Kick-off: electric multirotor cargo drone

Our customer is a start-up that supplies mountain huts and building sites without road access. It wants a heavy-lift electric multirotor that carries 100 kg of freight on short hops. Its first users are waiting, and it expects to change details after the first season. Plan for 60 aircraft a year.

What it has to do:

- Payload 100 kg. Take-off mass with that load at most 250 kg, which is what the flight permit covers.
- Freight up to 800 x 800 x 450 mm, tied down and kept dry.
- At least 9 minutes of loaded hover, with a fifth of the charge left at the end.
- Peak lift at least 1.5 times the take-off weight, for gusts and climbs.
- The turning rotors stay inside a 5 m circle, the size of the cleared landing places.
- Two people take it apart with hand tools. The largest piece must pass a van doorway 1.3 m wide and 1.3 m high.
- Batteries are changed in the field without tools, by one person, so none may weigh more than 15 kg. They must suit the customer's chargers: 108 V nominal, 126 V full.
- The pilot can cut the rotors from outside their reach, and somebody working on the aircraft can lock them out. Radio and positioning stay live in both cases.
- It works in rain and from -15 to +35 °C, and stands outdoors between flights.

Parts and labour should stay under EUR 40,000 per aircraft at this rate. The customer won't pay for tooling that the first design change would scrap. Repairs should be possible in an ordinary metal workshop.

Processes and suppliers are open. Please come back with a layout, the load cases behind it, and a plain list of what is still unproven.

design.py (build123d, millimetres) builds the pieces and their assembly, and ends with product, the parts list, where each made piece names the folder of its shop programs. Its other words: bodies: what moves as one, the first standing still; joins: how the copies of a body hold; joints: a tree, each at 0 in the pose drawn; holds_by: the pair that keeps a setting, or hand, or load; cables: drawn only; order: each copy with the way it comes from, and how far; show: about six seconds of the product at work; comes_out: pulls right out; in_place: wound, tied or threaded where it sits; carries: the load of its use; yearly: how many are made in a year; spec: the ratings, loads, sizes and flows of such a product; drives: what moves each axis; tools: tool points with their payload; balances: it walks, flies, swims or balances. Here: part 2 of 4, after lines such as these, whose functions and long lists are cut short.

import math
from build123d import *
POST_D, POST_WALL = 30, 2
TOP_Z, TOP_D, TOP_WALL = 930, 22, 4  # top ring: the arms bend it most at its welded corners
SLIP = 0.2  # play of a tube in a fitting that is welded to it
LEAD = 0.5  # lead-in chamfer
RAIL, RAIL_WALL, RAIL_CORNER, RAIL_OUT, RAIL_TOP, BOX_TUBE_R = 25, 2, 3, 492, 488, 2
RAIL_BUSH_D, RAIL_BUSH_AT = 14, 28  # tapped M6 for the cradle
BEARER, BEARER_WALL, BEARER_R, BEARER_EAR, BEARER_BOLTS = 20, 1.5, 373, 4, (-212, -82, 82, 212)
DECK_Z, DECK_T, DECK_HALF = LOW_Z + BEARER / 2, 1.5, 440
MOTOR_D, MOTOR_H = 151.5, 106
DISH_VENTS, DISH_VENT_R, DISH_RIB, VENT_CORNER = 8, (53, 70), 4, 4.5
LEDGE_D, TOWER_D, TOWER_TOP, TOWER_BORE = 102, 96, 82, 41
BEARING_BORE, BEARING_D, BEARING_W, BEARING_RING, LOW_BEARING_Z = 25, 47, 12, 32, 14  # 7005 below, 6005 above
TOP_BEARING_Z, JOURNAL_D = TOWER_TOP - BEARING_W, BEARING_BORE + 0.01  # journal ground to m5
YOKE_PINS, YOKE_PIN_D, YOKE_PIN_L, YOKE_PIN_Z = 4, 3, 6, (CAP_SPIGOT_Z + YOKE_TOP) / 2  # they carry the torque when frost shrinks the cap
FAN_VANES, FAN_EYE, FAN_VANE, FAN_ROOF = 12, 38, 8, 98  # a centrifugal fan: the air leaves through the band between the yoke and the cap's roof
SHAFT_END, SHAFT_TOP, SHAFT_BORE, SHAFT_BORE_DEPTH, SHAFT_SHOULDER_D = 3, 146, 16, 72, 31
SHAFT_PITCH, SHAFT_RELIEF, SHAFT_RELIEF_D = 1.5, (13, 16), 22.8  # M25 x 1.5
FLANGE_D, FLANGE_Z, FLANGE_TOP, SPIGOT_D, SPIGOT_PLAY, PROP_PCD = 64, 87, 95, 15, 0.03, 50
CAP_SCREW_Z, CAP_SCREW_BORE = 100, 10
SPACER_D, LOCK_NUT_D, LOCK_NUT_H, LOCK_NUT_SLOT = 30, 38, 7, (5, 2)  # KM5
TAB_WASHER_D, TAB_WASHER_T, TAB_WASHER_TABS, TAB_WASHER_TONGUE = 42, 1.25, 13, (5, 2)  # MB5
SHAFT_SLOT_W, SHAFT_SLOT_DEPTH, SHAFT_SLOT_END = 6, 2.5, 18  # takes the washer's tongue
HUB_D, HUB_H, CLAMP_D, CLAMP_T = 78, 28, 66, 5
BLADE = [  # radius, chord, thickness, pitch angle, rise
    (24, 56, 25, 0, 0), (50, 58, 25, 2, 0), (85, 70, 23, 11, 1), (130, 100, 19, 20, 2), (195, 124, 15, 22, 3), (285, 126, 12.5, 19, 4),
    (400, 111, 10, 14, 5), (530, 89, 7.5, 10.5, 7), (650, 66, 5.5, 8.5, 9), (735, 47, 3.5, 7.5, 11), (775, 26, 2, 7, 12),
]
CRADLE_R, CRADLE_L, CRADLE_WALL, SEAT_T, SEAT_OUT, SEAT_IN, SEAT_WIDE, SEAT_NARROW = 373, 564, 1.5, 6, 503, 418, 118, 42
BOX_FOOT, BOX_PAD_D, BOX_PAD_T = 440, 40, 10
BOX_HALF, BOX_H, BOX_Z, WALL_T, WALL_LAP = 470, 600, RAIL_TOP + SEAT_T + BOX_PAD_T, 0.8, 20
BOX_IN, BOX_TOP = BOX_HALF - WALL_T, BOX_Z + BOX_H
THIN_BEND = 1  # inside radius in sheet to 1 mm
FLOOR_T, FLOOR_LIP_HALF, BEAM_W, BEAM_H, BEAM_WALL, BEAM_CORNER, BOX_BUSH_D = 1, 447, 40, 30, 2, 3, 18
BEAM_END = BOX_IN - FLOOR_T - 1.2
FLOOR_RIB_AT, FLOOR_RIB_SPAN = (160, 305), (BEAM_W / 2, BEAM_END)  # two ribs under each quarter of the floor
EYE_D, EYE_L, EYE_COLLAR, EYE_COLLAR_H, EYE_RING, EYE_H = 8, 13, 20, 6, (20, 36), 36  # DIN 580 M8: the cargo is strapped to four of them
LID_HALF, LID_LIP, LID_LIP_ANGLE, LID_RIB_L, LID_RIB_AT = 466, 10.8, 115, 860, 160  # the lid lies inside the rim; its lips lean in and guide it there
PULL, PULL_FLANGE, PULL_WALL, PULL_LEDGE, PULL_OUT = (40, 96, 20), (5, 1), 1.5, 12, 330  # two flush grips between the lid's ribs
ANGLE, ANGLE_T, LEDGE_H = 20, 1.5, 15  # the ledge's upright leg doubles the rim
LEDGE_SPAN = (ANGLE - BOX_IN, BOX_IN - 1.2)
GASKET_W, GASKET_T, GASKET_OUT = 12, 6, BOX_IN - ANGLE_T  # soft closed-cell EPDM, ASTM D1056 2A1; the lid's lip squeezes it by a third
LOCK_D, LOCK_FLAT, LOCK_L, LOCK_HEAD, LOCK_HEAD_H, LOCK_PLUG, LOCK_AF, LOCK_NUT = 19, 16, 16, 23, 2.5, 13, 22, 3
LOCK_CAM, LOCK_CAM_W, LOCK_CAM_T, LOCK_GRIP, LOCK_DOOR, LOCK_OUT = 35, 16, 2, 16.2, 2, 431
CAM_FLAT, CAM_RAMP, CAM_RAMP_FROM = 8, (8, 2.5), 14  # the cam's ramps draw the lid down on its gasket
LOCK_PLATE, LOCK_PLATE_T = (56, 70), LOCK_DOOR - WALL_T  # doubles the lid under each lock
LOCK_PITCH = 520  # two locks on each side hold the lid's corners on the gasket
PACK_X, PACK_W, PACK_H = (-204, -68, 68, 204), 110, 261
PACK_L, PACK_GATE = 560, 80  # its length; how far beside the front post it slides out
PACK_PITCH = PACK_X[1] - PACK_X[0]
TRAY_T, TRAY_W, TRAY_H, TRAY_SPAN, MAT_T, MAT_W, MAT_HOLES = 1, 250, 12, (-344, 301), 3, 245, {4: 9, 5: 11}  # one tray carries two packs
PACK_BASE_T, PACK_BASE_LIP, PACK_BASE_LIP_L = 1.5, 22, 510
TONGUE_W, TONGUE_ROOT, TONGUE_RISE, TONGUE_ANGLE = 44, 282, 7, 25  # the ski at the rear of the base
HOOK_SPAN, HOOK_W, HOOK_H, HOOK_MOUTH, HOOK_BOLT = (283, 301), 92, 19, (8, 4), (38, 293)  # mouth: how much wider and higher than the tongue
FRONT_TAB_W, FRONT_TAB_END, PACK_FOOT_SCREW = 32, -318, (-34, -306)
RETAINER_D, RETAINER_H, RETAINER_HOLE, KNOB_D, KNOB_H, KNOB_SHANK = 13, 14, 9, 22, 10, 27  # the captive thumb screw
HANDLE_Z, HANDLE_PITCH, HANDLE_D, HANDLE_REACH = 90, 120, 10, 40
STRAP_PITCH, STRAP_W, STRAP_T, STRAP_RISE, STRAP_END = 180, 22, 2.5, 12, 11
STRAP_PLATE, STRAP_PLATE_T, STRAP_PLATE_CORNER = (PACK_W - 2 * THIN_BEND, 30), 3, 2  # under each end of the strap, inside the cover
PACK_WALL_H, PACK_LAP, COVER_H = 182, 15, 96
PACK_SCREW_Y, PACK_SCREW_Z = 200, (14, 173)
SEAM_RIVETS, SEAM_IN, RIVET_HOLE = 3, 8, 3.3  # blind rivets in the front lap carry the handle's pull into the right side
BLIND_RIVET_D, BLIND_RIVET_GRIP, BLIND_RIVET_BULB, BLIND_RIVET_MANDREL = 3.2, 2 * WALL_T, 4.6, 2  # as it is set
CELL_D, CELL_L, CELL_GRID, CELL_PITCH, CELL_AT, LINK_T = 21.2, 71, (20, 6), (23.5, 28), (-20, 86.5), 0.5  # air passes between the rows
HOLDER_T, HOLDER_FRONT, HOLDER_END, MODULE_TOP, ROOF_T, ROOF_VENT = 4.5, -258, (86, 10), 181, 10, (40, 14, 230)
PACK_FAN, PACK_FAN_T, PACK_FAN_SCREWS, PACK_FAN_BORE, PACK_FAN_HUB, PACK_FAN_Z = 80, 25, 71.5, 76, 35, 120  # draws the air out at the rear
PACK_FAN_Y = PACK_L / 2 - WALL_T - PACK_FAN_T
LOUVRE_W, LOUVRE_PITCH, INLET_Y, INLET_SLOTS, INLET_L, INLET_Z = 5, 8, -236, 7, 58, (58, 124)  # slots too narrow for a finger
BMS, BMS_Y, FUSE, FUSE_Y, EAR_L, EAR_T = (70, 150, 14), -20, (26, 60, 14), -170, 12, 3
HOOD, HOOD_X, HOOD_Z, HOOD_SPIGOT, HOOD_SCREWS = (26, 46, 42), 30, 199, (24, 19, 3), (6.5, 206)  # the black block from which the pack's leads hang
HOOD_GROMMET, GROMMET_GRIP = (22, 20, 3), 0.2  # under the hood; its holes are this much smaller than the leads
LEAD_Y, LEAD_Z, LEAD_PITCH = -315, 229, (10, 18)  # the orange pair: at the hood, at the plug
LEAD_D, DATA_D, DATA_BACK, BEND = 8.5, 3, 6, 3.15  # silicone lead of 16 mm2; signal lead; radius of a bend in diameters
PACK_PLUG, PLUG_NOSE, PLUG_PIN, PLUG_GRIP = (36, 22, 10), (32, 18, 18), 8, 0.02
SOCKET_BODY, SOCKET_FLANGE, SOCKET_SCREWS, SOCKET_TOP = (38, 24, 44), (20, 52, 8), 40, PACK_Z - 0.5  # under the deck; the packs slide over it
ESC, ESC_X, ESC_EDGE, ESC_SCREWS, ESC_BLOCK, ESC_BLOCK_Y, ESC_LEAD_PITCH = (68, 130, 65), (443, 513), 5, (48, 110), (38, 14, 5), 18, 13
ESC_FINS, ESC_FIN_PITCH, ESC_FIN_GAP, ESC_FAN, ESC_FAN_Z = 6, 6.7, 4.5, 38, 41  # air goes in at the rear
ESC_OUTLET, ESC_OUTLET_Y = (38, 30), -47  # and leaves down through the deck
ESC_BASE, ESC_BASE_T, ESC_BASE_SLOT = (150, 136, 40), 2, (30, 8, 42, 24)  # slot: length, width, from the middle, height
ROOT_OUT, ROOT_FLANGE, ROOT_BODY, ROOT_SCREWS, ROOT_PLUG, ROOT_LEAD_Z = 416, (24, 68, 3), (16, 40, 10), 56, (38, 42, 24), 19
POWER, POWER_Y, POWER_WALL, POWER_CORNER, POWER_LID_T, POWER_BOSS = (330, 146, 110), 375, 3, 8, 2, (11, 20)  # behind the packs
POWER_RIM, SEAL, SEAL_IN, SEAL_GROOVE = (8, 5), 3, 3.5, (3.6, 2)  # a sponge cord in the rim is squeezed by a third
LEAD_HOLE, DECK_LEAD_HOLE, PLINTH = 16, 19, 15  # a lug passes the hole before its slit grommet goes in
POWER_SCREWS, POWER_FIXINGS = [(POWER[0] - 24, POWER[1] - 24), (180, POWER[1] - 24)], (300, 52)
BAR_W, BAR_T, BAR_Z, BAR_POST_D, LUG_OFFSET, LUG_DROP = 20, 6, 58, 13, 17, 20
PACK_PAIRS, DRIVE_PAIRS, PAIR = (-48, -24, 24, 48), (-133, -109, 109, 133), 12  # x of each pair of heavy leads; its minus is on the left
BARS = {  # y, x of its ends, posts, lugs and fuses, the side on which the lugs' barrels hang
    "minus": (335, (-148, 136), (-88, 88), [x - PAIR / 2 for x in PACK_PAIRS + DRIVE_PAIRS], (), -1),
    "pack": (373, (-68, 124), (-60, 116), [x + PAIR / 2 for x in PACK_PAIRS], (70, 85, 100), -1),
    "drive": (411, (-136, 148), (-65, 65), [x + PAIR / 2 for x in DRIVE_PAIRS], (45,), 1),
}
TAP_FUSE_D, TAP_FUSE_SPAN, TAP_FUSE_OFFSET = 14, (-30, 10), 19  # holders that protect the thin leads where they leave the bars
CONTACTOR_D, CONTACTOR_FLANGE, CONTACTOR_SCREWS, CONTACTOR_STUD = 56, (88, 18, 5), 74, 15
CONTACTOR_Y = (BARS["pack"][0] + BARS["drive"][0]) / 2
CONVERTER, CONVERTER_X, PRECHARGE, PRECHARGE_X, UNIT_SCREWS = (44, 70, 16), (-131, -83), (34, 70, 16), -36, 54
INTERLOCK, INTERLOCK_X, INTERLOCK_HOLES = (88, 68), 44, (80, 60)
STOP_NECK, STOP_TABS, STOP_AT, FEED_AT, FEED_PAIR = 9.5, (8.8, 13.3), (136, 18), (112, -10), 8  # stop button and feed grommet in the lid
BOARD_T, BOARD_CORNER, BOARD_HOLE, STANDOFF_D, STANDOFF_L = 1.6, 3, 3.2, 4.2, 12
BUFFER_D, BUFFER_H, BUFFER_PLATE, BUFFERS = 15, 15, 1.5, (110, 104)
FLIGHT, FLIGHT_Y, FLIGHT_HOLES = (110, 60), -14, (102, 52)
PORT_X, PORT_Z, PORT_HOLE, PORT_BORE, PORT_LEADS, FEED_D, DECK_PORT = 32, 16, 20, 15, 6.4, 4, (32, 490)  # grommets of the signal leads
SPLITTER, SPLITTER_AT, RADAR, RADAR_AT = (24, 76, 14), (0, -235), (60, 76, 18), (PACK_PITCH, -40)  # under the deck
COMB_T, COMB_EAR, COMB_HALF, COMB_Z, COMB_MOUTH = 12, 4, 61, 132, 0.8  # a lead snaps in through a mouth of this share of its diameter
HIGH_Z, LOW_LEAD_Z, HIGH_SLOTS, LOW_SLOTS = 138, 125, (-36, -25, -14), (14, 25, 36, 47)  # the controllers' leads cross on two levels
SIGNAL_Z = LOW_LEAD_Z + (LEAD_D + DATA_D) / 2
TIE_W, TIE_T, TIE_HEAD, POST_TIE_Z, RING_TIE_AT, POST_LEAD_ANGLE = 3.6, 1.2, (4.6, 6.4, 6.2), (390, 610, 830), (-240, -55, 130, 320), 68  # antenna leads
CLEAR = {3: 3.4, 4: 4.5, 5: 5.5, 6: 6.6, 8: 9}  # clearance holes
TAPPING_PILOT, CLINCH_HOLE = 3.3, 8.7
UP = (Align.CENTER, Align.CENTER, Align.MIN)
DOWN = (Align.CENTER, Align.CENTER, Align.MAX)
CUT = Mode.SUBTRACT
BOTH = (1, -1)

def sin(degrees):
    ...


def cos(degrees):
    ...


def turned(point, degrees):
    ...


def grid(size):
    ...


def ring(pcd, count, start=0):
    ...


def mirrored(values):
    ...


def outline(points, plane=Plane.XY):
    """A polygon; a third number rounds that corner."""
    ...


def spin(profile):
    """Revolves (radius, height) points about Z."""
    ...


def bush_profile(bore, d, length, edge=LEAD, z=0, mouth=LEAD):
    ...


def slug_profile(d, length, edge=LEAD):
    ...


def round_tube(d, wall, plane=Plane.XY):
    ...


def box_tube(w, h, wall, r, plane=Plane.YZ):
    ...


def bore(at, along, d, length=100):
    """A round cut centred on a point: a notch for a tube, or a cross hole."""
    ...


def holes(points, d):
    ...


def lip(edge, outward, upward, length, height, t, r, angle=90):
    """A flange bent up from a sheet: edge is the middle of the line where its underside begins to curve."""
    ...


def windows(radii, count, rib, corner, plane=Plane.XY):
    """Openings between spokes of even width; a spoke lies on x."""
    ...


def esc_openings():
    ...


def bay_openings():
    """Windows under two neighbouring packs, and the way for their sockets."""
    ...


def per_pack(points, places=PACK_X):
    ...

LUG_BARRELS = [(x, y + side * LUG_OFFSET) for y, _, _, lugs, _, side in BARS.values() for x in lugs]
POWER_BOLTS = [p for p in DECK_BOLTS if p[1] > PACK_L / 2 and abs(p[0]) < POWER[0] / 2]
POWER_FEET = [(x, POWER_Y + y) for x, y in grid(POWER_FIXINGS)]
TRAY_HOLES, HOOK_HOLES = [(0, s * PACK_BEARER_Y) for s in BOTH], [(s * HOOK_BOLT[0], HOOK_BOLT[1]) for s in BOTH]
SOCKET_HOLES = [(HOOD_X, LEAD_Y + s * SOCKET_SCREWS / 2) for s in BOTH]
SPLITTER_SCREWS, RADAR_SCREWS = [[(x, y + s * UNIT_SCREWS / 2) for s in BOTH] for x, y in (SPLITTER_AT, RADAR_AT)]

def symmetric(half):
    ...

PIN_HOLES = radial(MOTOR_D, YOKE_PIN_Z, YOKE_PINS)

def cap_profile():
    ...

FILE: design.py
def fan_channels(plane=Plane.XY):
    """They run out through the rim; the ends of the vanes between them are pressed into the yoke."""
    return windows((FAN_EYE, MOTOR_D / 2 + 2 * VENT_CORNER), FAN_VANES, FAN_VANE, VENT_CORNER, plane)


def make_bell_cap():
    # the bell, with its magnets and shaft, is balanced to ISO 21940 G2.5 with putty under the cap and in the yoke's lip; the putty is not drawn
    with BuildPart() as cap:
        spin(cap_profile())
        extrude(fan_channels(), FAN_ROOF, mode=CUT)
        for pin in PIN_HOLES:
            bore(*pin, YOKE_PIN_D, 16)
        holes(ring(PROP_PCD, 6), CLEAR[6])
        with Locations(*[(*p, MOTOR_H) for p in ring(PROP_PCD, 3, 30)]):
            CounterBoreHole(CLEAR[5] / 2, CAP_SCREW_BORE / 2, MOTOR_H - CAP_SCREW_Z)
    return cap.part


def shaft_profile(journal=JOURNAL_D):
    r, relief, spigot, hole = BEARING_BORE / 2, SHAFT_RELIEF_D / 2, (SPIGOT_D - SPIGOT_PLAY) / 2, SHAFT_BORE / 2
    return [(hole, SHAFT_END), (r - 1, SHAFT_END), (r, SHAFT_END + 1), (r, SHAFT_RELIEF[0]), (relief, SHAFT_RELIEF[0]), (relief, SHAFT_RELIEF[1]),
            (journal / 2, SHAFT_RELIEF[1]), (journal / 2, TOWER_TOP),
            (SHAFT_SHOULDER_D / 2, TOWER_TOP), (SHAFT_SHOULDER_D / 2, FLANGE_Z), (FLANGE_D / 2, FLANGE_Z), (FLANGE_D / 2, FLANGE_TOP - LEAD),
            (FLANGE_D / 2 - LEAD, FLANGE_TOP), (spigot, FLANGE_TOP),
            (spigot, SHAFT_TOP - 2), (spigot - 2, SHAFT_TOP), (0, SHAFT_TOP), (0, SHAFT_END + SHAFT_BORE_DEPTH + hole * sin(20) / cos(20)),
            (hole, SHAFT_END + SHAFT_BORE_DEPTH)]


def make_motor_shaft():
    with BuildPart() as shaft:
        spin(shaft_profile())
        holes(ring(PROP_PCD, 6), 6)
        holes(ring(PROP_PCD, 3, 30), 5)
        with BuildSketch(Plane.YZ.offset(BEARING_BORE / 2 - SHAFT_SLOT_DEPTH)):
            SlotOverall(2 * SHAFT_SLOT_END, SHAFT_SLOT_W, rotation=90)
        extrude(amount=2 * SHAFT_SLOT_DEPTH, mode=CUT)
    return shaft.part


def spacer_profile():
    return bush_profile(BEARING_BORE + SLIP, SPACER_D, TOP_BEARING_Z - LOW_BEARING_Z - BEARING_W, 0.3, mouth=0.3)


def make_bearing_spacer():
    """Faced to suit each motor: its length sets the preload of the two bearings."""
    with BuildPart() as spacer:
        spin(spacer_profile())
    return spacer.part


def make_bearing_inner_ring():
    with BuildPart() as inner:
        spin(bush_profile(BEARING_BORE, BEARING_RING, BEARING_W, 0.2))
    return inner.part


def make_bearing_outer_ring():
    """With its balls and seals, which stand back from the faces."""
    a, b, c = BEARING_RING / 2 + 0.05, BEARING_D / 2 - 3.5, BEARING_D / 2
    with BuildPart() as outer:
        spin([(a, 0.3), (b, 0.3), (b, 0), (c - LEAD, 0), (c, LEAD), (c, BEARING_W - LEAD), (c - LEAD, BEARING_W), (b, BEARING_W), (b, BEARING_W - 0.3),
              (a, BEARING_W - 0.3)])
    return outer.part


def make_lock_nut():
    a, b = BEARING_BORE / 2, LOCK_NUT_D / 2
    with BuildPart() as nut:
        spin([(a, 0), (b, 0), (b, LOCK_NUT_H - 2), (BEARING_RING / 2, LOCK_NUT_H), (a, LOCK_NUT_H)])
        with PolarLocations(b, 4):
            Box(2 * LOCK_NUT_SLOT[1], LOCK_NUT_SLOT[0], 3 * LOCK_NUT_H, mode=CUT)
    return nut.part


def make_tab_washer():
    """Its tongue lies in the shaft's slot; once the nut is tight, one tab is bent into a slot of the nut."""
    a, b, c, t, (tongue, reach) = BEARING_BORE / 2 + 0.05, BEARING_RING / 2, TAB_WASHER_D / 2, TAB_WASHER_T, TAB_WASHER_TONGUE
    drop, slot = (c - b) * 2 / (LOCK_NUT_D / 2 - b), LOCK_NUT_D / 2 - LOCK_NUT_SLOT[1] + 0.1
    with BuildPart() as washer:
        spin([(a, 0), (b, 0), (c, -drop), (c, t - drop), (b, t), (a, t)])
        with PolarLocations(slot + t, TAB_WASHER_TABS, 180 / TAB_WASHER_TABS):
            Box(c, 4, 4 * drop, align=(Align.MIN, Align.CENTER, Align.CENTER), mode=CUT)
        with Locations((slot + t, 0)):
            Box(c, 2 * tongue, 4 * drop, align=(Align.MIN, Align.CENTER, Align.CENTER), mode=CUT)
        with Locations((slot, 0, -t / 2)):
            Box(t, LOCK_NUT_SLOT[0] - 0.4, 4, align=(Align.MIN, Align.CENTER, Align.MAX))
        with Locations((a, 0)):
            Box(2 * reach, tongue, t, align=UP)
    return washer.part


def make_clamp_plate():
    with BuildPart() as plate:
        Cylinder(CLAMP_D / 2, CLAMP_T, align=UP)
        holes([(0, 0)], SPIGOT_D + 0.3)
        holes(ring(PROP_PCD, 6), CLEAR[6])
    return plate.part


def aerofoil(radius, chord, thickness, pitch, rise):
    """A cambered section with its leading edge toward +y; near the hub it fills out to an oval."""
    oval = max(0, min(1, (thickness / chord - 0.15) / 0.25))
    points = []
    for k in range(17):
        x = (1 + cos(22.5 * k)) / 2
        foil = 5 * (0.2969 * x**0.5 - 0.126 * x - 0.3516 * x**2 + 0.2843 * x**3 - 0.1015 * x**4)
        half = thickness * ((1 - oval) * foil + oval * math.sqrt(x * (1 - x))) + 0.3 * x
        camber = 0.16 * chord * x * (1 - x) * (1 - oval)
        y, z = turned((chord * (0.4 + 0.1 * oval - x), camber + (half if k <= 8 else -half)), pitch)
        points.append((y, z + rise + HUB_H / 2))
    with BuildSketch(Plane.YZ.offset(radius)) as section:
        with BuildLine():
            Spline(*points)
            Line(points[-1], points[0])
        make_face()
    return section.sketch


def make_propeller_ccw():
    with BuildPart() as propeller:
        blade = loft([aerofoil(*row) for row in BLADE])
        add(blade, rotation=(0, 0, 180))
        Cylinder(HUB_D / 2, HUB_H, align=UP)
        holes([(0, 0)], SPIGOT_D)
        holes(ring(PROP_PCD, 6), CLEAR[6])
    return propeller.part


def make_propeller_cw():
    with BuildPart() as propeller:
        add(make_propeller_ccw())
        mirror(about=Plane.XZ, mode=Mode.REPLACE)
    return propeller.part


# ---------------------------------------------------------------- cradle and cargo box
def make_cradle_beam():
    with BuildPart() as beam:
        extrude(box_tube(RAIL, RAIL, CRADLE_WALL, BOX_TUBE_R), CRADLE_L / 2, both=True)
    return beam.part


def make_cradle_seat():
    with BuildPart() as seat:
        extrude(outline(symmetric([(SEAT_OUT, SEAT_NARROW, 6), (SEAT_IN, SEAT_WIDE, 6)])), SEAT_T, dir=(0, 0, 1))
        holes([(RAIL_OUT, s * RAIL_BUSH_AT) for s in BOTH], CLEAR[6])
        holes([(BOX_FOOT, 0)], CLEAR[8])
    return seat.part


def make_box_pad():
    with BuildPart() as pad:
        Cylinder(BOX_PAD_D / 2, BOX_PAD_T, align=UP)
        holes([(0, 0)], CLEAR[8])
    return pad.part


def make_box_wall():
    """Its outside lies on z = 0; one edge is folded in behind the next wall."""
    start, end = WALL_T - BOX_HALF, BOX_IN - THIN_BEND - WALL_T
    with BuildPart() as wall:
        with Locations((start, 0)):
            Box(end - start, BOX_H, WALL_T, align=(Align.MIN, Align.CENTER, Align.MIN))
        lip((end, 0, 0), (1, 0, 0), (0, 0, 1), BOX_H, WALL_LAP, WALL_T, THIN_BEND)
    return wall.part


def pan(size, height, t, r, lips, angle=90):
    """A sheet on z = 0 with its edges folded up. lips: the length of those along x and along y."""
    flat = [s - 2 * (r + t) if length else s for s, length in zip(size, lips[::-1])]
    Box(*flat, t, align=UP)
    for s in BOTH:
        if lips[0]:
            lip((0, s * flat[1] / 2, 0), (0, s, 0), (0, 0, 1), lips[0], height, t, r, angle)
        if lips[1]:
            lip((s * flat[0] / 2, 0, 0), (s, 0, 0), (0, 0, 1), lips[1], height, t, r, angle)


FLOOR_PAN = ((2 * BOX_IN,) * 2, BEAM_H + FLOOR_T, FLOOR_T, THIN_BEND, (2 * FLOOR_LIP_HALF,) * 2)
LID_PAN = ((2 * LID_HALF,) * 2, LID_LIP, WALL_T, THIN_BEND, (2 * LID_HALF - 11,) * 2, LID_LIP_ANGLE)


def make_box_floor():
    with BuildPart() as floor:
        pan(*FLOOR_PAN)
        holes(ring(2 * BOX_FOOT, 4), CLEAR[8])
    return floor.part


def make_long_beam():
    with BuildPart() as beam:
        extrude(box_tube(BEAM_W, BEAM_H, BEAM_WALL, BEAM_CORNER), BEAM_END, both=True)
        holes([(s * BOX_FOOT, 0) for s in BOTH], BOX_BUSH_D)
    return beam.part


def make_short_beam():
    with BuildPart() as beam:
        extrude(box_tube(BEAM_W, BEAM_H, BEAM_WALL, BEAM_CORNER, Plane.YZ.offset(BEAM_W / 2)), BEAM_END - BEAM_W / 2)
        holes([(BOX_FOOT, 0)], BOX_BUSH_D)
    return beam.part


def box_bush_profile():
    """Its chamfers take the welds, which are dressed flush."""
    return slug_profile(BOX_BUSH_D - SLIP / 2, BEAM_H, 1.5)


def make_box_bush():
    with BuildPart() as bush:
        spin(box_bush_profile())
        holes([(0, 0)], EYE_D)
    return bush.part


def make_lashing_eye():
    wire, collar = (EYE_RING[1] - EYE_RING[0]) / 4, EYE_COLLAR / 2
    with BuildPart() as eye:
        spin([(0, -EYE_L), (EYE_D / 2 - 0.75, -EYE_L), (EYE_D / 2, 0.75 - EYE_L), (EYE_D / 2, 0), (collar, 0), (collar, EYE_COLLAR_H / 2), (wire / 2, EYE_COLLAR_H),
              (0, EYE_COLLAR_H)])
        with Locations(Pos(0, 0, EYE_H - EYE_RING[1] / 2 + 0.5) * Rot(90, 0, 0)):
            Torus(EYE_RING[1] / 2 - wire, wire)
    return eye.part


def angle_section(height, plane):
    return outline([(0, 0), (ANGLE, 0), (ANGLE, ANGLE_T), (ANGLE_T, ANGLE_T), (ANGLE_T, height), (0, height)], plane)


def make_lid_ledge():
    with BuildPart() as ledge:
        extrude(angle_section(LEDGE_H, Plane.YZ.offset(LEDGE_SPAN[0])), LEDGE_SPAN[1] - LEDGE_SPAN[0], dir=(1, 0, 0))
    return ledge.part


def make_lid_rib():
    with BuildPart() as rib:
        extrude(angle_section(ANGLE, Plane.YZ), LID_RIB_L / 2, both=True)
    return rib.part


def make_floor_rib():
    with BuildPart() as rib:
        extrude(angle_section(ANGLE, Plane.YZ.offset(FLOOR_RIB_SPAN[0])), FLOOR_RIB_SPAN[1] - FLOOR_RIB_SPAN[0], dir=(1, 0, 0))
    return rib.part


def make_lid_gasket():
    """One of four foam strips that butt against each other round the rim."""
    with BuildPart() as gasket:
        with Locations((GASKET_W - GASKET_OUT, 0)):
            Box(2 * GASKET_OUT - GASKET_W, GASKET_W, GASKET_T, align=Align.MIN)
    return gasket.part


def lock_holes(out, sides, per_side=1):
    with BuildSketch() as one:
        Circle(LOCK_D / 2 + 0.1)
        Rectangle(2 * LOCK_D, LOCK_FLAT + 0.2, mode=Mode.INTERSECT)
    with BuildSketch() as pattern:
        with PolarLocations(out, sides):
            with GridLocations(0, LOCK_PITCH, 1, per_side):
                add(one.sketch)
    return pattern.sketch


def make_box_lid():
    # its corners are welded shut, and the seams of the box are sealed before painting; neither bead is drawn
    with BuildPart() as lid:
        pan(*LID_PAN)
        extrude(lock_holes(LOCK_OUT, 4, 2), WALL_T, mode=CUT)
        with BuildSketch():
            with PolarLocations(PULL_OUT, 2):
                RectangleRounded(PULL[0] + 0.4, PULL[1] + 0.4, 6)
        extrude(amount=WALL_T, mode=CUT)
    return lid.part


def make_lid_pull():
    """A closed cup; the fingers hook under the ledge on its outer side."""
    inside = [v - 2 * PULL_WALL for v in PULL[:2]]
    with BuildPart() as pull:
        with BuildSketch():
            RectangleRounded(*PULL[:2], 6)
        extrude(amount=-PULL[2])
        with BuildSketch():
            RectangleRounded(*inside, 6 - PULL_WALL)
        extrude(amount=PULL_WALL - PULL[2], mode=CUT)
        with BuildSketch():
            RectangleRounded(*[v + 2 * PULL_FLANGE[0] for v in PULL[:2]], 6 + PULL_FLANGE[0])
            with Locations((-PULL_LEDGE / 2, 0)):
                RectangleRounded(inside[0] - PULL_LEDGE, inside[1], 6 - PULL_WALL, mode=CUT)
        extrude(amount=PULL_FLANGE[1])
    return pull.part


def make_lock_plate():
    with BuildPart() as plate:
        with BuildSketch():
            RectangleRounded(*LOCK_PLATE, 8)
        extrude(amount=LOCK_PLATE_T)
        extrude(lock_holes(0, 1), LOCK_PLATE_T, mode=CUT)
    return plate.part


def make_lock_barrel():
    with BuildPart() as barrel:
        Cylinder(LOCK_D / 2, LOCK_L, align=DOWN)
        Box(LOCK_D, LOCK_FLAT, 2 * LOCK_L, mode=Mode.INTERSECT)
        Cylinder(LOCK_HEAD / 2, LOCK_HEAD_H, align=UP)
        chamfer(barrel.edges().group_by(Axis.Z)[-1], 1)
        holes([(0, 0)], LOCK_PLUG + 0.1)
    return barrel.part


def make_lock_cam():
    with BuildPart() as cam:
        with Locations((0, 0, LOCK_HEAD_H)):
            Cylinder(LOCK_PLUG / 2, LOCK_HEAD_H + LOCK_GRIP, align=DOWN)
            Box(2.3, 7.8, 2 * LOCK_L, mode=CUT)
        with BuildSketch(Plane.XY.offset(-LOCK_GRIP)):
            add(outline(symmetric([(CAM_RAMP_FROM, CAM_FLAT / 2), (CAM_RAMP_FROM - 4, LOCK_CAM_W / 2), (-LOCK_CAM_W / 2, LOCK_CAM_W / 2, 5)])))
        extrude(amount=-LOCK_CAM_T, dir=(0, 0, 1))
        flat, edge = CAM_FLAT / 2, CAM_FLAT / 2 + CAM_RAMP[0]
        top = [(-edge, -CAM_RAMP[1]), (-flat, 0), (flat, 0), (edge, -CAM_RAMP[1])]
        extrude(outline(top + [(y, z - LOCK_CAM_T) for y, z in top[::-1]], Plane.YZ.shift_origin((0, 0, -LOCK_GRIP)).offset(CAM_RAMP_FROM)), LOCK_CAM, dir=(1, 0, 0))
        Cylinder(LOCK_CAM, 4 * LOCK_GRIP, mode=Mode.INTERSECT)
        with BuildSketch(Plane.XY.offset(-LOCK_GRIP)):
            RegularPolygon(4, 6, major_radius=False)
        extrude(amount=-5.5)
    return cam.part


def panel_nut(d, flats, height, z=0):
    with BuildPart() as nut:
        with BuildSketch(Plane.XY.offset(z)):
            RegularPolygon(flats / 2, 6, major_radius=False)
            Circle(d / 2, mode=CUT)
        extrude(amount=height)
    return nut.part


def make_lock_ring():
    return panel_nut(LOCK_D + 0.1, LOCK_AF, LOCK_NUT, -LOCK_DOOR - LOCK_NUT)


# ---------------------------------------------------------------- packs
BASE_PAN = ((PACK_W - 2 * WALL_T, PACK_L), PACK_BASE_LIP, PACK_BASE_T, PACK_BASE_T, (0, PACK_BASE_LIP_L))
COVER = (PACK_W + 2 * WALL_T + 0.1, PACK_L + 2 * WALL_T + 0.4)
COVER_PAN = (COVER, COVER_H, WALL_T, THIN_BEND, (COVER[0] - 3.6, COVER[1] - 3.6))
UNIT_EARS = [(0, y + s * (size[1] + EAR_L) / 2) for size, y in ((BMS, BMS_Y), (FUSE, FUSE_Y)) for s in BOTH]
STRAP_HOLES = [(0, s * STRAP_PITCH / 2) for s in BOTH]
HANDLE_HOLES = [(0, HANDLE_Z + s * HANDLE_PITCH / 2) for s in BOTH]
SEAM_Y, SEAM_Z = PACK_L / 2 - SEAM_IN, [HANDLE_Z + HANDLE_PITCH * (k / (SEAM_RIVETS - 1) - 0.5) for k in range(SEAM_RIVETS)]
HOOD_HOLES = [(s * HOOD_SCREWS[0], HOOD_SCREWS[1]) for s in BOTH]
HOOD_SPIGOT_Z = LEAD_Z - 1.5
PACK_FAN_HOLES = [(x, PACK_FAN_Z + z) for x, z in grid((PACK_FAN_SCREWS,) * 2)]


def tray_holes():
    """Holes of a tray by the screws whose heads stand on it, and those for the thumb screws."""
    bays = mirrored([PACK_PITCH / 2])
    return {5: per_pack(TRAY_HOLES, bays), 4: per_pack(SOCKET_HOLES, bays) + [(0, y) for _, y in RADAR_SCREWS]}, per_pack([PACK_FOOT_SCREW], bays)

def make_pack_tray():
    flat = TRAY_W / 2 - 2 * TRAY_T
    heads, thumbs = tray_holes()
    with BuildPart() as tray:
        extrude(outline([(flat, TRAY_SPAN[1]), (-flat, TRAY_SPAN[1]), (-flat, TRAY_SPAN[0], 5), (flat, TRAY_SPAN[0], 5)]), TRAY_T, dir=(0, 0, 1))
        for s in BOTH:
            lip((s * flat, 0, 0), (s, 0, 0), (0, 0, 1), PACK_L, TRAY_H, TRAY_T, TRAY_T)
        extrude(bay_openings(), TRAY_T, mode=CUT)
        for size, points in (*heads.items(), (5, per_pack(HOOK_HOLES, mirrored([PACK_PITCH / 2]))), (8, thumbs)):
            holes(points, CLEAR[size])
    return tray.part


def make_pack_mat():
    """The packs slide on it, over the screw heads that lie in its holes."""
    heads, thumbs = tray_holes()
    with BuildPart() as mat:
        extrude(outline([(MAT_W / 2, HOOK_SPAN[0]), (-MAT_W / 2, HOOK_SPAN[0]), (-MAT_W / 2, TRAY_SPAN[0], 5), (MAT_W / 2, TRAY_SPAN[0], 5)]), MAT_T, dir=(0, 0, 1))
        extrude(bay_openings(), MAT_T, mode=CUT)
        for size, points in heads.items():
            holes(points, MAT_HOLES[size])
        holes(thumbs, CLEAR[8])
    return mat.part


def make_pack_hook():
    """Its mouth centres the pack's tongue, its back wall stops it, and its roof holds it down."""
    bend, (front, back), half = 2 * PACK_BASE_T, HOOK_SPAN, TONGUE_W / 2 + 0.3
    stop = TONGUE_ROOT + bend * sin(TONGUE_ANGLE) + (TONGUE_RISE - bend * (1 - cos(TONGUE_ANGLE))) * cos(TONGUE_ANGLE) / sin(TONGUE_ANGLE)
    roof, throat = MAT_T + TONGUE_RISE + PACK_BASE_T * cos(TONGUE_ANGLE) + 0.2, front + HOOK_MOUTH[0]
    with BuildPart(mode=Mode.PRIVATE) as pocket:
        extrude(outline([(half + HOOK_MOUTH[0], front), (half, throat), (half, stop), (-half, stop), (-half, throat), (-half - HOOK_MOUTH[0], front)]), HOOK_H, dir=(0, 0, 1))
        extrude(outline([(front, 0), (stop, 0), (stop, roof), (throat, roof), (front, roof + HOOK_MOUTH[1])], Plane.YZ), HOOK_W, both=True, mode=Mode.INTERSECT)
    with BuildPart() as hook:
        with BuildSketch():
            with Locations((0, (front + back) / 2)):
                RectangleRounded(HOOK_W, back - front, 4)
        extrude(amount=HOOK_H)
        add(pocket.part, mode=CUT)
        holes(HOOK_HOLES, CLEAR[5])
    return hook.part


def make_pack_base():
    """A tab in front takes the thumb screw; the tongue at the rear climbs onto the mat and goes under the hook."""
    left, right = [PACK_FOOT_SCREW[0] + s * FRONT_TAB_W / 2 for s in BOTH]
    with BuildPart() as base:
        pan(*BASE_PAN)
        extrude(outline([(left, 0), (right, 0), (right, FRONT_TAB_END, 10), (left, FRONT_TAB_END, 10)]), PACK_BASE_T, dir=(0, 0, 1))
        Box(TONGUE_W, TONGUE_ROOT, PACK_BASE_T, align=(Align.CENTER, Align.MIN, Align.MIN))
        lip((0, TONGUE_ROOT, 0), (0, 1, 0), (0, 0, 1), TONGUE_W, TONGUE_RISE, PACK_BASE_T, PACK_BASE_T, TONGUE_ANGLE)
        holes([PACK_FOOT_SCREW], RETAINER_HOLE)
        for s in BOTH:
            bore((0, s * PACK_SCREW_Y, PACK_SCREW_Z[0]), (1, 0, 0), CLEAR[4], 2 * PACK_W)
    return base.part


def make_screw_retainer():
    """Clinched into the pack's tab. The spring and the thread that keep the screw in it are not drawn"""
    a, b, c = CLEAR[6] / 2, RETAINER_HOLE / 2 + 0.04, RETAINER_D / 2
    with BuildPart() as retainer:
        spin([(a, 0.1 - PACK_BASE_T), (b, 0.1 - PACK_BASE_T), (b, 0), (c, 0), (c, RETAINER_H), (a, RETAINER_H)])
    return retainer.part


def make_pack_foot_screw():
    r = KNOB_D / 2
    with BuildPart() as screw:
        spin([(0, -KNOB_SHANK), (2, -KNOB_SHANK), (3, 1.5 - KNOB_SHANK), (3, 0), (r - 1, 0), (r, 1), (r, KNOB_H - 1), (r - 1, KNOB_H), (0, KNOB_H)])
        with PolarLocations(r + 1, 8):
            Cylinder(2.5, KNOB_H, align=UP, mode=CUT)
    return screw.part


def pack_wall(inlet_y, end_openings, seam):
    """One side and one end; its lap tucks in behind the other wall."""
    corner, height = THIN_BEND + WALL_T, PACK_WALL_H - PACK_BASE_T
    start, end, middle = WALL_T - PACK_L / 2, PACK_L / 2 - corner, (PACK_WALL_H + PACK_BASE_T) / 2
    with BuildPart() as wall:
        with Locations((PACK_W / 2, start, middle)):
            Box(WALL_T, end - start, height, align=(Align.MAX, Align.MIN, Align.CENTER))
        lip((PACK_W / 2, end, middle), (0, 1, 0), (-1, 0, 0), height, PACK_W - WALL_T - corner, WALL_T, THIN_BEND)
        lip((WALL_T + corner - PACK_W / 2, PACK_L / 2, middle), (-1, 0, 0), (0, -1, 0), height, PACK_LAP, WALL_T, THIN_BEND)
        with BuildSketch(Plane.YZ):
            with Locations(*[(y, z) for y in mirrored([PACK_SCREW_Y]) for z in PACK_SCREW_Z]):
                Circle(CLEAR[4] / 2)
            with Locations(*[(inlet_y, z) for z in INLET_Z]):
                with GridLocations(LOUVRE_PITCH, 0, INLET_SLOTS, 1):
                    SlotOverall(INLET_L, LOUVRE_W, rotation=90)
        extrude(amount=PACK_W, mode=CUT)
        extrude(end_openings, PACK_L, dir=(0, 1, 0), mode=CUT)
        for z in SEAM_Z:
            bore((*seam, z), (1, 0, 0), RIVET_HOLE, 3 * BLIND_RIVET_GRIP)
    return wall.part


def make_pack_wall():
    """Right side and rear end, with the fan's grille."""
    with BuildSketch(Plane.XZ) as openings:
        for k in range(-4, 5):
            with Locations((k * LOUVRE_PITCH, PACK_FAN_Z)):
                SlotOverall(round(math.sqrt(PACK_FAN_BORE**2 - (2 * k * LOUVRE_PITCH)**2)), LOUVRE_W, rotation=90)
        with Locations(*PACK_FAN_HOLES):
            Circle(CLEAR[4] / 2)
    return pack_wall(INLET_Y, openings.sketch, (PACK_W / 2, -SEAM_Y))


def make_pack_front_wall():
    """Left side and front end, with the handle's holes; its lap is riveted to the right side."""
    with BuildSketch(Plane.XZ) as openings:
        with Locations(*HANDLE_HOLES):
            Circle(CLEAR[5] / 2)
    return pack_wall(-INLET_Y, openings.sketch, (-PACK_W / 2, SEAM_Y))


def make_pack_handle():
    half = HANDLE_PITCH / 2
    with BuildPart() as handle:
        with BuildLine(Plane.YZ) as path:
            FilletPolyline((half, 0), (half, HANDLE_REACH), (-half, HANDLE_REACH), (-half, 0), radius=1.5 * HANDLE_D)
        with BuildSketch():
            with Locations((0, half)):
                Circle(HANDLE_D / 2)
        sweep(path=path.line)
        with Locations((0, half), (0, -half)):
            Cylinder(2.5, 14, align=UP, mode=CUT)
    return handle.part


def make_pack_strap():
    end, foot = STRAP_PITCH / 2 + STRAP_END, STRAP_PITCH / 2 - STRAP_END
    under = [(end, 0), (foot, 0, 10), (foot - 2 * STRAP_RISE, STRAP_RISE, 40)]
    half = under[::-1] + [(y, z + STRAP_T, *r) for y, z, *r in under]
    with BuildPart() as strap:
        extrude(outline(half + [(-y, *rest) for y, *rest in half[::-1]], Plane.YZ), STRAP_W / 2, both=True)
        holes(STRAP_HOLES, CLEAR[4])
    return strap.part


def make_strap_plate():
    """Carries the strap's pull out to the cover's folds; the cover's sides keep it from turning."""
    with BuildPart() as plate:
        with BuildSketch():
            RectangleRounded(*STRAP_PLATE, STRAP_PLATE_CORNER)
        extrude(amount=STRAP_PLATE_T)
        holes([(0, 0)], CLEAR[4])
    return plate.part


def make_pack_cover():
    with BuildPart() as cover:
        pan(*COVER_PAN)
        with BuildSketch(Plane.XZ):
            with Locations((-HOOD_X, PACK_H - HOOD_SPIGOT_Z)):
                RectangleRounded(HOOD_SPIGOT[0] + 0.6, HOOD_SPIGOT[1] + 0.6, 5)
            with Locations(*[(x - HOOD_X, PACK_H - z) for x, z in HOOD_HOLES]):
                Circle(CLEAR[4] / 2)
        extrude(amount=PACK_L, mode=CUT)
        holes(STRAP_HOLES, CLEAR[4])
        for s in BOTH:
            bore((0, s * PACK_SCREW_Y, PACK_H - PACK_SCREW_Z[1]), (1, 0, 0), CLEAR[4], 2 * PACK_W)
    return cover.part


def make_lead_hood():
    """Turns the pack's leads downward."""
    # the leads are potted in it, and the resin is not drawn
    face, wide = -COVER[1] / 2, LEAD_D + 0.4
    with BuildPart() as hood:
        with Locations((0, face, HOOD_Z)):
            Box(*HOOD, align=(Align.CENTER, Align.MAX, Align.MIN))
        fillet(hood.edges().filter_by(Axis.Y) + hood.edges().group_by(Axis.Y)[0], 2)
        with BuildSketch(Plane.XZ.offset(-face)):
            with Locations((0, HOOD_SPIGOT_Z)):
                RectangleRounded(*HOOD_SPIGOT[:2], 5)
        extrude(amount=-HOOD_SPIGOT[2])
        with BuildLine(Plane.YZ) as path:
            FilletPolyline((LEAD_Y, HOOD_Z), (LEAD_Y, LEAD_Z), (face + HOOD_SPIGOT[2], LEAD_Z), radius=BEND * LEAD_D)
        with BuildSketch(Plane((0, LEAD_Y, HOOD_Z))):
            SlotOverall(LEAD_PITCH[0] + wide, wide)
            with Locations((0, DATA_BACK / 2)):
                SlotCenterToCenter(DATA_BACK, DATA_D + 0.4, rotation=90)
        sweep(path=path.line, mode=CUT)
        for x, z in HOOD_HOLES:
            bore((x, face, z), (0, 1, 0), TAPPING_PILOT, 28)
    return hood.part


def make_hood_grommet():
    """Grips the leads where they leave the hood, and dams their potting."""
    with BuildPart() as grip:
        with BuildSketch():
            with Locations((0, DATA_BACK / 3)):
                RectangleRounded(*HOOD_GROMMET[:2], 3)
        extrude(amount=HOOD_GROMMET[2])
        holes([(s * LEAD_PITCH[0] / 2, 0) for s in BOTH], LEAD_D - GROMMET_GRIP)
        holes([(0, DATA_BACK)], DATA_D - GROMMET_GRIP)
    return grip.part


MODULE_BOSSES = [(s * (PACK_W / 2 - inset), y, z) for z, inset in zip(PACK_SCREW_Z, (WALL_T + PACK_BASE_T, WALL_T)) for s in BOTH for y in mirrored([PACK_SCREW_Y])]


def make_cell_block():
    """120 cells lie across the pack, welded to nickel links at both ends."""
    # ends and links are potted in the holder, so that the cooling air and its rain meet only the sleeved cans; the resin is not drawn
    links = [pitch * count for pitch, count in zip(CELL_PITCH, CELL_GRID)]
    with BuildPart() as cells:
        with Locations(*[Plane.YZ * Pos(*CELL_AT, s * (CELL_L - LINK_T) / 2) for s in BOTH]):
            Box(*links, LINK_T)
        with Locations(Plane.YZ * Pos(*CELL_AT)):
            with GridLocations(*CELL_PITCH, *CELL_GRID):
                Cylinder(CELL_D / 2, CELL_L - 2 * LINK_T)
    return cells.part


def make_cell_holder():
    """A duct that is open in front; the fan on its end draws air along the cells, and through the roof's vent over the management board."""
    length, height, back = PACK_FAN_Y - HOLDER_FRONT, MODULE_TOP - PACK_BASE_T, (Align.CENTER, Align.MAX, Align.MAX)
    with BuildPart() as holder:
        with Locations((0, PACK_FAN_Y, MODULE_TOP)):
            Box(CELL_L + 2 * HOLDER_T, length, height, align=back)
            Box(*HOLDER_END, height, align=back)
        with Locations((0, PACK_FAN_Y - HOLDER_END[1], MODULE_TOP - ROOF_T)):
            Box(CELL_L, length, height, align=back, mode=CUT)
        with Locations((0, ROOF_VENT[2], MODULE_TOP)):
            Box(*ROOF_VENT[:2], ROOF_T, align=DOWN, mode=CUT)
        bore((0, PACK_FAN_Y, PACK_FAN_Z), (0, 1, 0), CELL_L - 1, 2 * HOLDER_END[1])
        for x, z in PACK_FAN_HOLES:
            bore((x, PACK_FAN_Y, z), (0, 1, 0), 4, 2 * HOLDER_END[1])
        seats = [Plane((x, y, z), z_dir=(-x, 0, 0)) for x, y, z in MODULE_BOSSES]
        for seat in seats:
            with Locations(seat):
                Cylinder(6, abs(seat.origin.X) - CELL_L / 2, align=UP)
        with Locations(*seats):
            Cylinder(2, 11, align=UP, mode=CUT)
        with Locations(*[(*p, MODULE_TOP) for p in UNIT_EARS]):
            Cylinder(2, 9, align=DOWN, mode=CUT)
    return holder.part


def make_pack_fan():
    with BuildPart() as fan:
        with BuildSketch():
            RectangleRounded(PACK_FAN, PACK_FAN, 4)
            Circle(PACK_FAN_BORE / 2, mode=CUT)
            Circle(PACK_FAN_HUB / 2)
        extrude(amount=PACK_FAN_T)
        with PolarLocations(PACK_FAN_BORE / 4 + 1, 4):
            Box(PACK_FAN_BORE / 2, 4, 3, align=UP)
        with Locations((0, 0, PACK_FAN_T / 2 + 2)):
            with PolarLocations((PACK_FAN_HUB + PACK_FAN_BORE) / 4 - 2, 7):
                Box((PACK_FAN_BORE - PACK_FAN_HUB) / 2, 20, 1.5, rotation=(50, 0, 0))
        holes(grid((PACK_FAN_SCREWS,) * 2), CLEAR[4])
    return fan.part


def eared_unit(size, fins=0):
    with BuildPart() as unit:
        Box(*size, align=UP)
        chamfer(unit.edges().group_by(Axis.Z)[-1], 1.5)
        Box(14, size[1] + 2 * EAR_L, EAR_T, align=UP)
        holes([(0, s * (size[1] + EAR_L) / 2) for s in BOTH], CLEAR[4])
        if fins:
            with Locations((0, 0, size[2])):
                with GridLocations(size[0] / (fins + 1), 0, fins, 1):
                    Box(3, size[1] / 2, 8, mode=CUT)
    return unit.part


def make_management_board():
    return eared_unit(BMS, 9)


def make_pack_fuse():
    return eared_unit(FUSE)


PLUG_PINS = [(s * LEAD_PITCH[1] / 2, 0) for s in BOTH]


def plug_nose(grow=0):
    """Two corners are cut off, so that it goes in one way only."""
    x, y = [v / 2 + grow for v in PLUG_NOSE[:2]]
    return outline([(x, y, 2), (-x, y, 2), (-x, 4 - y), (4 - x, -y), (x - 4, -y), (x, 4 - y)])


def make_pack_socket():
    """Its two pins have insulating tips. The four signal contacts between them are not drawn"""
    deck = Plane.XY.offset(DECK_Z - SOCKET_TOP)
    with BuildPart() as socket:
        with BuildSketch(deck):
            RectangleRounded(*PACK_PLUG[:2], 4)
        extrude(amount=SOCKET_TOP - DECK_Z)
        for size in (SOCKET_BODY, SOCKET_FLANGE):
            with BuildSketch(deck):
                RectangleRounded(*size[:2], 5)
            extrude(amount=-size[2])
        extrude(plug_nose(), PLUG_NOSE[2] + 0.5, dir=(0, 0, -1), mode=CUT)
        with Locations(*[(*p, -3) for p in PLUG_PINS]):
            Cylinder(PLUG_PIN / 2, PLUG_NOSE[2], align=DOWN)
        holes([(0, s * SOCKET_SCREWS / 2) for s in BOTH], 4)
    return socket.part


def make_pack_plug():
    """The grey foot of the orange leads. Two fingertips lift it by the notches under its head."""
    with BuildPart() as plug:
        with BuildSketch():
            RectangleRounded(*PACK_PLUG[:2], 4)
        extrude(amount=PACK_PLUG[2], taper=10)
        with Locations(*[(0, s * PACK_PLUG[1] / 2) for s in BOTH]):
            Box(PACK_PLUG[0] / 2, PACK_PLUG[1] - PLUG_NOSE[1], PACK_PLUG[2] / 2, align=UP, mode=CUT)
        extrude(plug_nose(PLUG_GRIP), PLUG_NOSE[2], dir=(0, 0, -1))
        with Locations(*[(*p, -2) for p in PLUG_PINS]):
            Cylinder(PLUG_PIN / 2, PLUG_NOSE[2], align=DOWN, mode=CUT)
    return plug.part


PACK_LEAD_X = [x + s * PAIR / 2 for x in PACK_PAIRS for s in (-1, 1)]
BEARER_UNDER = DECK_Z - BEARER


def comb_slot(x, z, d):
    bore((x, 0, z - BEARER_UNDER), (0, 1, 0), d)
    with Locations((x, 0, z - BEARER_UNDER)):
        Box(COMB_MOUTH * d, COMB_T, LEAD_D, align=DOWN, mode=CUT)


def make_cable_comb():
    """Grips the pack leads under a bearer; each snaps in from below."""
    low, ear = COMB_Z - BEARER_UNDER - 7, PACK_X[2]
    with BuildPart() as comb:
        extrude(outline([(ear + 7, 0), (-ear - 7, 0), (-ear - 7, -COMB_EAR), (-COMB_HALF, -COMB_EAR), (-COMB_HALF, low, 3), (COMB_HALF, low, 3),
                         (COMB_HALF, -COMB_EAR), (ear + 7, -COMB_EAR)], Plane.XZ), COMB_T / 2, both=True)
        for x, d in [(x, LEAD_D) for x in PACK_LEAD_X] + [(0, DATA_D)]:
            comb_slot(x, COMB_Z, d)
        holes([(s * ear, 0) for s in BOTH], CLEAR[5])
    return comb.part


def make_side_comb():
    """Grips the controllers' leads on their two levels; a signal lead lies in the notch above a low slot."""
    high, low = [z - BEARER_UNDER - 7 for z in (HIGH_Z, LOW_LEAD_Z)]
    left, right, nut = HIGH_SLOTS[0] - 7, LOW_SLOTS[-1] + 7, LOW_SLOTS[0] - 7
    with BuildPart() as comb:
        extrude(outline([(right, 0), (left, 0), (left, high, 2), (-nut, high), (-nut, -COMB_EAR), (nut, -COMB_EAR), (nut, low), (right, low, 2)], Plane.XZ), COMB_T / 2,
                both=True)
        for slots, z in ((HIGH_SLOTS, HIGH_Z), (LOW_SLOTS, LOW_LEAD_Z)):
            for x in slots:
                comb_slot(x, z, LEAD_D)
        with BuildSketch(Plane.XZ):
            with Locations(*[(x, SIGNAL_Z - BEARER_UNDER - DATA_D / 2) for x in LOW_SLOTS]):
                SlotCenterToCenter(DATA_D, DATA_D + 0.2, rotation=90)
        extrude(amount=COMB_T, both=True, mode=CUT)
        holes([(0, 0)], CLEAR[5])
    return comb.part


def cable_tie(d, angles):
    """Drawn tight round a tube and the leads that lie on it at these angles; its head is on -x."""
    spread = math.degrees(math.acos((d - DATA_D) / (d + DATA_D)))
    with BuildPart() as tie:
        with Locations((-d / 2 - TIE_T / 2, 0)):
            Box(*TIE_HEAD, align=(Align.MAX, Align.CENTER, Align.CENTER))
        for grow, mode in ((TIE_T, Mode.ADD), (0, CUT)):
            r = d / 2 + grow
            with BuildSketch():
                Circle(r)
                for a in angles:
                    add(outline([turned((r, 0), a - spread), (*turned((r / cos(spread), 0), a), DATA_D / 2 + grow), turned((r, 0), a + spread)]))
            extrude(amount=TIE_W / 2, both=True, mode=mode)
    return tie.part


def make_post_tie():
    return cable_tie(POST_D, mirrored([POST_LEAD_ANGLE]))


def make_ring_tie():
    return cable_tie(TOP_D, [0])


# ---------------------------------------------------------------- electrics
ESC_PAN = (ESC_BASE[:2], ESC_BASE[2], ESC_BASE_T, ESC_BASE_T, (0, ESC_BASE[1]))


def make_controller_base():
    length, width, y, z = ESC_BASE_SLOT
    with BuildPart() as base:
        pan(*ESC_PAN)
        extrude(esc_openings(), ESC_BASE_T, mode=CUT)
        with BuildSketch(Plane.YZ):
            with Locations((y, z), (-y, z)):
                SlotOverall(length, width)
        extrude(amount=ESC_BASE[0], both=True, mode=CUT)
    return base.part


def make_speed_controller():
    """Potted under a tunnel of fins. Its fan, behind the grille at the rear, blows along them and down through the deck; the blades are not drawn"""
    front, rear = ESC_OUTLET_Y - ESC_OUTLET[1] / 2, ESC[1] / 2
    floor, roof = ESC_FAN_Z - ESC_FAN / 2, ESC_FAN_Z + ESC_FAN / 2
    duct = [(rear, floor), (rear, roof), (front, roof, 10), (front, 0), (front + ESC_OUTLET[1], 0), (front + ESC_OUTLET[1], floor, 5)]
    with BuildPart() as esc:
        Box(*ESC, align=UP)
        chamfer(esc.edges().group_by(Axis.Z)[-1], ESC_EDGE - LEAD)
        for k in range(ESC_FINS):
            extrude(outline(duct, Plane.YZ.offset((k - (ESC_FINS - 1) / 2) * ESC_FIN_PITCH)), ESC_FIN_GAP / 2, both=True, mode=CUT)
        extrude(round_tube(ESC_FAN - 1, ESC_FAN / 4, Plane((0, rear - 2, ESC_FAN_Z), z_dir=(0, -1, 0))), ESC_FAN / 2, mode=CUT)
        with BuildSketch():
            with GridLocations(0, 2 * ESC_BLOCK_Y, 1, 2):
                RectangleRounded(*ESC_BLOCK[:2], 3.5)
        extrude(amount=-ESC_BLOCK[2])
        with Locations(*grid(ESC_SCREWS)):
            Cylinder(2, 10, align=UP, mode=CUT)
    return esc.part


def make_root_socket():
    with BuildPart() as socket:
        with BuildSketch():
            RectangleRounded(*ROOT_FLANGE[:2], 6)
        extrude(amount=ROOT_FLANGE[2])
        with BuildSketch(Plane.XY.offset(-ROOT_BODY[2])):
            RectangleRounded(*ROOT_BODY[:2], 3)
        extrude(amount=ROOT_BODY[2] + ROOT_FLANGE[2])
        extrude(root_shroud(), 10, dir=(0, 0, 1))
        holes([(0, s * ROOT_SCREWS / 2) for s in BOTH], CLEAR[4])
    return socket.part


def root_shroud(less=0):
    """Two corners are cut off, so that the plug goes on one way only."""
    return outline(symmetric([(8 - less, 13), (4, 17), (less - 8, 17)]), Plane.XY.offset(ROOT_FLANGE[2]))


def make_root_plug():
    with BuildPart() as plug:
        with Locations((ROOT_PLUG[0] / 2 - ROOT_FLANGE[0] / 2, 0, ROOT_FLANGE[2])):
            Box(*ROOT_PLUG, align=UP)
        fillet(plug.edges().filter_by(Axis.Z) + plug.edges().group_by(Axis.Z)[-1], 2.5)
        extrude(root_shroud(PLUG_GRIP), 10.5, dir=(0, 0, 1), mode=CUT)
    return plug.part


BAR_POSTS = [(x, y) for y, _, posts, *_ in BARS.values() for x in posts]
CONTACTOR_FEET = [(s * CONTACTOR_SCREWS / 2, CONTACTOR_Y) for s in BOTH]
POWER_LID_SCREWS = [p for size in POWER_SCREWS for p in grid(size)]


def power_outline(inset):
    with BuildSketch() as sketch:
        RectangleRounded(POWER[0] - 2 * inset, POWER[1] - 2 * inset, max(POWER_CORNER - inset, 2))
    return sketch.sketch


def seal_band(width):
    with BuildSketch() as band:
        add(power_outline(SEAL_IN - width / 2))
        add(power_outline(SEAL_IN + width / 2), mode=CUT)
    return band.sketch


def make_power_box():
    here = lambda points, z=0: [(x, y - POWER_Y, z) for x, y in points]
    (boss, boss_h), top = POWER_BOSS, Pos(0, 0, POWER[2])
    with BuildPart() as box:
        extrude(power_outline(0), POWER[2])
        extrude(Pos(0, 0, POWER_WALL) * power_outline(POWER_WALL), POWER[2] - POWER_WALL - POWER_RIM[1], mode=CUT)
        extrude(top * power_outline(POWER_RIM[0]), -POWER_RIM[1], mode=CUT)
        with BuildSketch(Plane.XY.offset(POWER[2])):
            with Locations(*[(x, y + math.copysign(boss / 2, y)) for x, y in POWER_LID_SCREWS]):
                SlotCenterToCenter(boss, boss, rotation=90)
            add(power_outline(0), mode=Mode.INTERSECT)
        extrude(amount=-boss_h)
        extrude(top * seal_band(SEAL_GROOVE[0]), -SEAL_GROOVE[1], mode=CUT)
        for points, height in ((BAR_POSTS, BAR_Z), (CONTACTOR_FEET + [(0, CONTACTOR_Y)], PLINTH)):
            with Locations(*here(points)):
                Cylinder(BAR_POST_D / 2, height, align=UP)
        for points, depth in ((here(BAR_POSTS, BAR_Z), 14), (here(CONTACTOR_FEET, PLINTH), 13), ([(*p, POWER[2]) for p in POWER_LID_SCREWS], 17)):
            with Locations(*points):
                Cylinder(TAPPING_PILOT / 2, depth, align=DOWN, mode=CUT)
        for points, d in ((LUG_BARRELS, LEAD_HOLE), (POWER_BOLTS + POWER_FEET, CLEAR[5])):
            with Locations(*here(points)):
                Cylinder(d / 2, POWER_WALL, align=UP, mode=CUT)
    return box.part


def make_power_seal():
    with BuildPart() as seal:
        extrude(seal_band(SEAL), SEAL)
    return seal.part


LID_UNIT_SCREWS = [(x, s * UNIT_SCREWS / 2) for x in (*CONVERTER_X, PRECHARGE_X) for s in BOTH]
INTERLOCK_POSTS = [(INTERLOCK_X + x, y) for x, y in grid(INTERLOCK_HOLES)]


def make_power_lid():
    with BuildPart() as lid:
        with BuildSketch():
            RectangleRounded(*POWER[:2], POWER_CORNER)
        extrude(amount=POWER_LID_T)
        holes(POWER_LID_SCREWS + grid(BUFFERS) + LID_UNIT_SCREWS, CLEAR[4])
        holes(INTERLOCK_POSTS, STANDOFF_D)
        holes([STOP_AT], 16.2)
        holes([FEED_AT], PORT_HOLE)
    return lid.part


def busbar(name):
    _, ends, posts, lugs, fuses, _ = BARS[name]
    with BuildPart() as bar:
        with BuildSketch():
            with Locations((sum(ends) / 2, 0)):
                RectangleRounded(ends[1] - ends[0], BAR_W, 3)
        extrude(amount=BAR_T)
        holes([(x, 0) for x in (*lugs, *fuses)], 6)
        holes([(x, 0) for x in posts], CLEAR[4])
        if name != "minus":
            holes([(0, 0)], CLEAR[8])
    return bar.part


def make_minus_busbar():
    return busbar("minus")


def make_pack_busbar():
    return busbar("pack")


def make_drive_busbar():
    return busbar("drive")


def make_cable_lug():
    with BuildPart() as lug:
        with BuildSketch():
            with Locations((LUG_OFFSET / 2, 0)):
                SlotCenterToCenter(LUG_OFFSET, 12)
            Circle(3.2, mode=CUT)
        extrude(amount=2)
        extrude(round_tube(10, 1.5, Plane((LUG_OFFSET, 0, 0))), -LUG_DROP)
    return lug.part


def make_tap_fuse():
    low, high = TAP_FUSE_SPAN
    with BuildPart() as fuse:
        with BuildSketch():
            with Locations((0, TAP_FUSE_OFFSET / 2)):
                SlotCenterToCenter(TAP_FUSE_OFFSET, 12, rotation=90)
            Circle(3.2, mode=CUT)
        extrude(amount=2)
        with Locations((0, TAP_FUSE_OFFSET, low)):
            Cylinder(TAP_FUSE_D / 2, high - low, align=UP)
        chamfer(fuse.edges().group_by(Axis.Z)[-1], 1.5)
    return fuse.part


CONTACTOR_STUDS = [BARS[name][0] - CONTACTOR_Y for name in ("pack", "drive")]


def make_contactor():
    top = BAR_Z - PLINTH
    with BuildPart() as contactor:
        Cylinder(CONTACTOR_D / 2, top - 3, align=UP)
        fillet(contactor.edges().group_by(Axis.Z)[-1], 2)
        with BuildSketch():
            SlotOverall(*CONTACTOR_FLANGE[:2])
        extrude(amount=CONTACTOR_FLANGE[2])
        with Locations(*[(0, y) for y in CONTACTOR_STUDS]):
            Cylinder(6.5, top, align=UP)
            Cylinder(4, top + CONTACTOR_STUD + 2, align=UP)
        holes([(s * CONTACTOR_SCREWS / 2, 0) for s in BOTH], CLEAR[4])
    return contactor.part


def hung_unit(size):
    """A potted unit that two screws hold under a plate."""
    with BuildPart() as unit:
        Box(*size, align=DOWN)
        fillet(unit.edges().filter_by(Axis.Z), 4)
        chamfer(unit.edges().group_by(Axis.Z)[0], 1.5)
        with Locations(*[(0, s * UNIT_SCREWS / 2) for s in BOTH]):
            Cylinder(2, 10, align=DOWN, mode=CUT)
    return unit.part


def make_converter():
    return hung_unit(CONVERTER)


def make_precharge_unit():
    return hung_unit(PRECHARGE)


def make_bus_splitter():
    return hung_unit(SPLITTER)


def make_radar_altimeter():
    return hung_unit(RADAR)


def bare_board(size, fixings):
    with BuildPart() as board:
        with BuildSketch():
            RectangleRounded(*size, BOARD_CORNER)
        extrude(amount=BOARD_T)
        holes(grid(fixings), BOARD_HOLE)
    return board.part


def make_interlock_board():
    return bare_board(INTERLOCK, INTERLOCK_HOLES)


def make_flight_board():
    return bare_board(FLIGHT, FLIGHT_HOLES)


def make_stop_body():
    """Body of the stop button, for a 16 mm hole."""
    with BuildPart() as body:
        spin([(0, -STOP_NECK), (8, -STOP_NECK), (8, 0), (10, 0), (10, 5, 1.2), (6.7, 5), (6.7, 0), (0, 0)])
    return body.part


def make_stop_head():
    with BuildPart() as head:
        spin([(0, 4.2), (6.6, 4.2), (6.6, 13), (15, 13, 1.5), (15, 27, 7), (0, 27)])
    return head.part


def make_stop_ring():
    with BuildPart() as nut:
        extrude(round_tube(20, 2, Plane.XY.offset(-POWER_LID_T)), -4)
        with PolarLocations(10, 12):
            Cylinder(1, 20, mode=CUT)
    return nut.part


def make_stop_contacts():
    with BuildPart() as contacts:
        with Locations((0, 0, -STOP_NECK)):
            Box(20, 20, 6, align=DOWN)
            fillet(contacts.edges().filter_by(Axis.Z), 2)
            with GridLocations(STOP_TABS[0], 0, 2, 1):
                Box(8.5, 17.8, 18.5, align=DOWN)
            with GridLocations(*STOP_TABS, 2, 2):
                Box(2.8, 0.5, 24.5, align=DOWN)
    return contacts.part


def buffer_plate(z, outward):
    """A steel plate with its M4 stud."""
    r = BUFFER_D / 2 - 0.3
    with BuildPart() as plate:
        spin([(x, z + outward * h) for x, h in ((0, 10), (1.5, 10), (2, 9.5), (2, 0), (r, 0), (r, -BUFFER_PLATE), (0, -BUFFER_PLATE))])
    return plate.part


def make_buffer_foot():
    return buffer_plate(0, -1)


def make_buffer_rubber():
    with BuildPart() as rubber:
        with Locations((0, 0, BUFFER_H / 2)):
            Cylinder(BUFFER_D / 2, BUFFER_H - 2 * BUFFER_PLATE)
    return rubber.part


def make_buffer_head():
    return buffer_plate(BUFFER_H, 1)


FLIGHT_POSTS = [(x, FLIGHT_Y + y) for x, y in grid(FLIGHT_HOLES)]
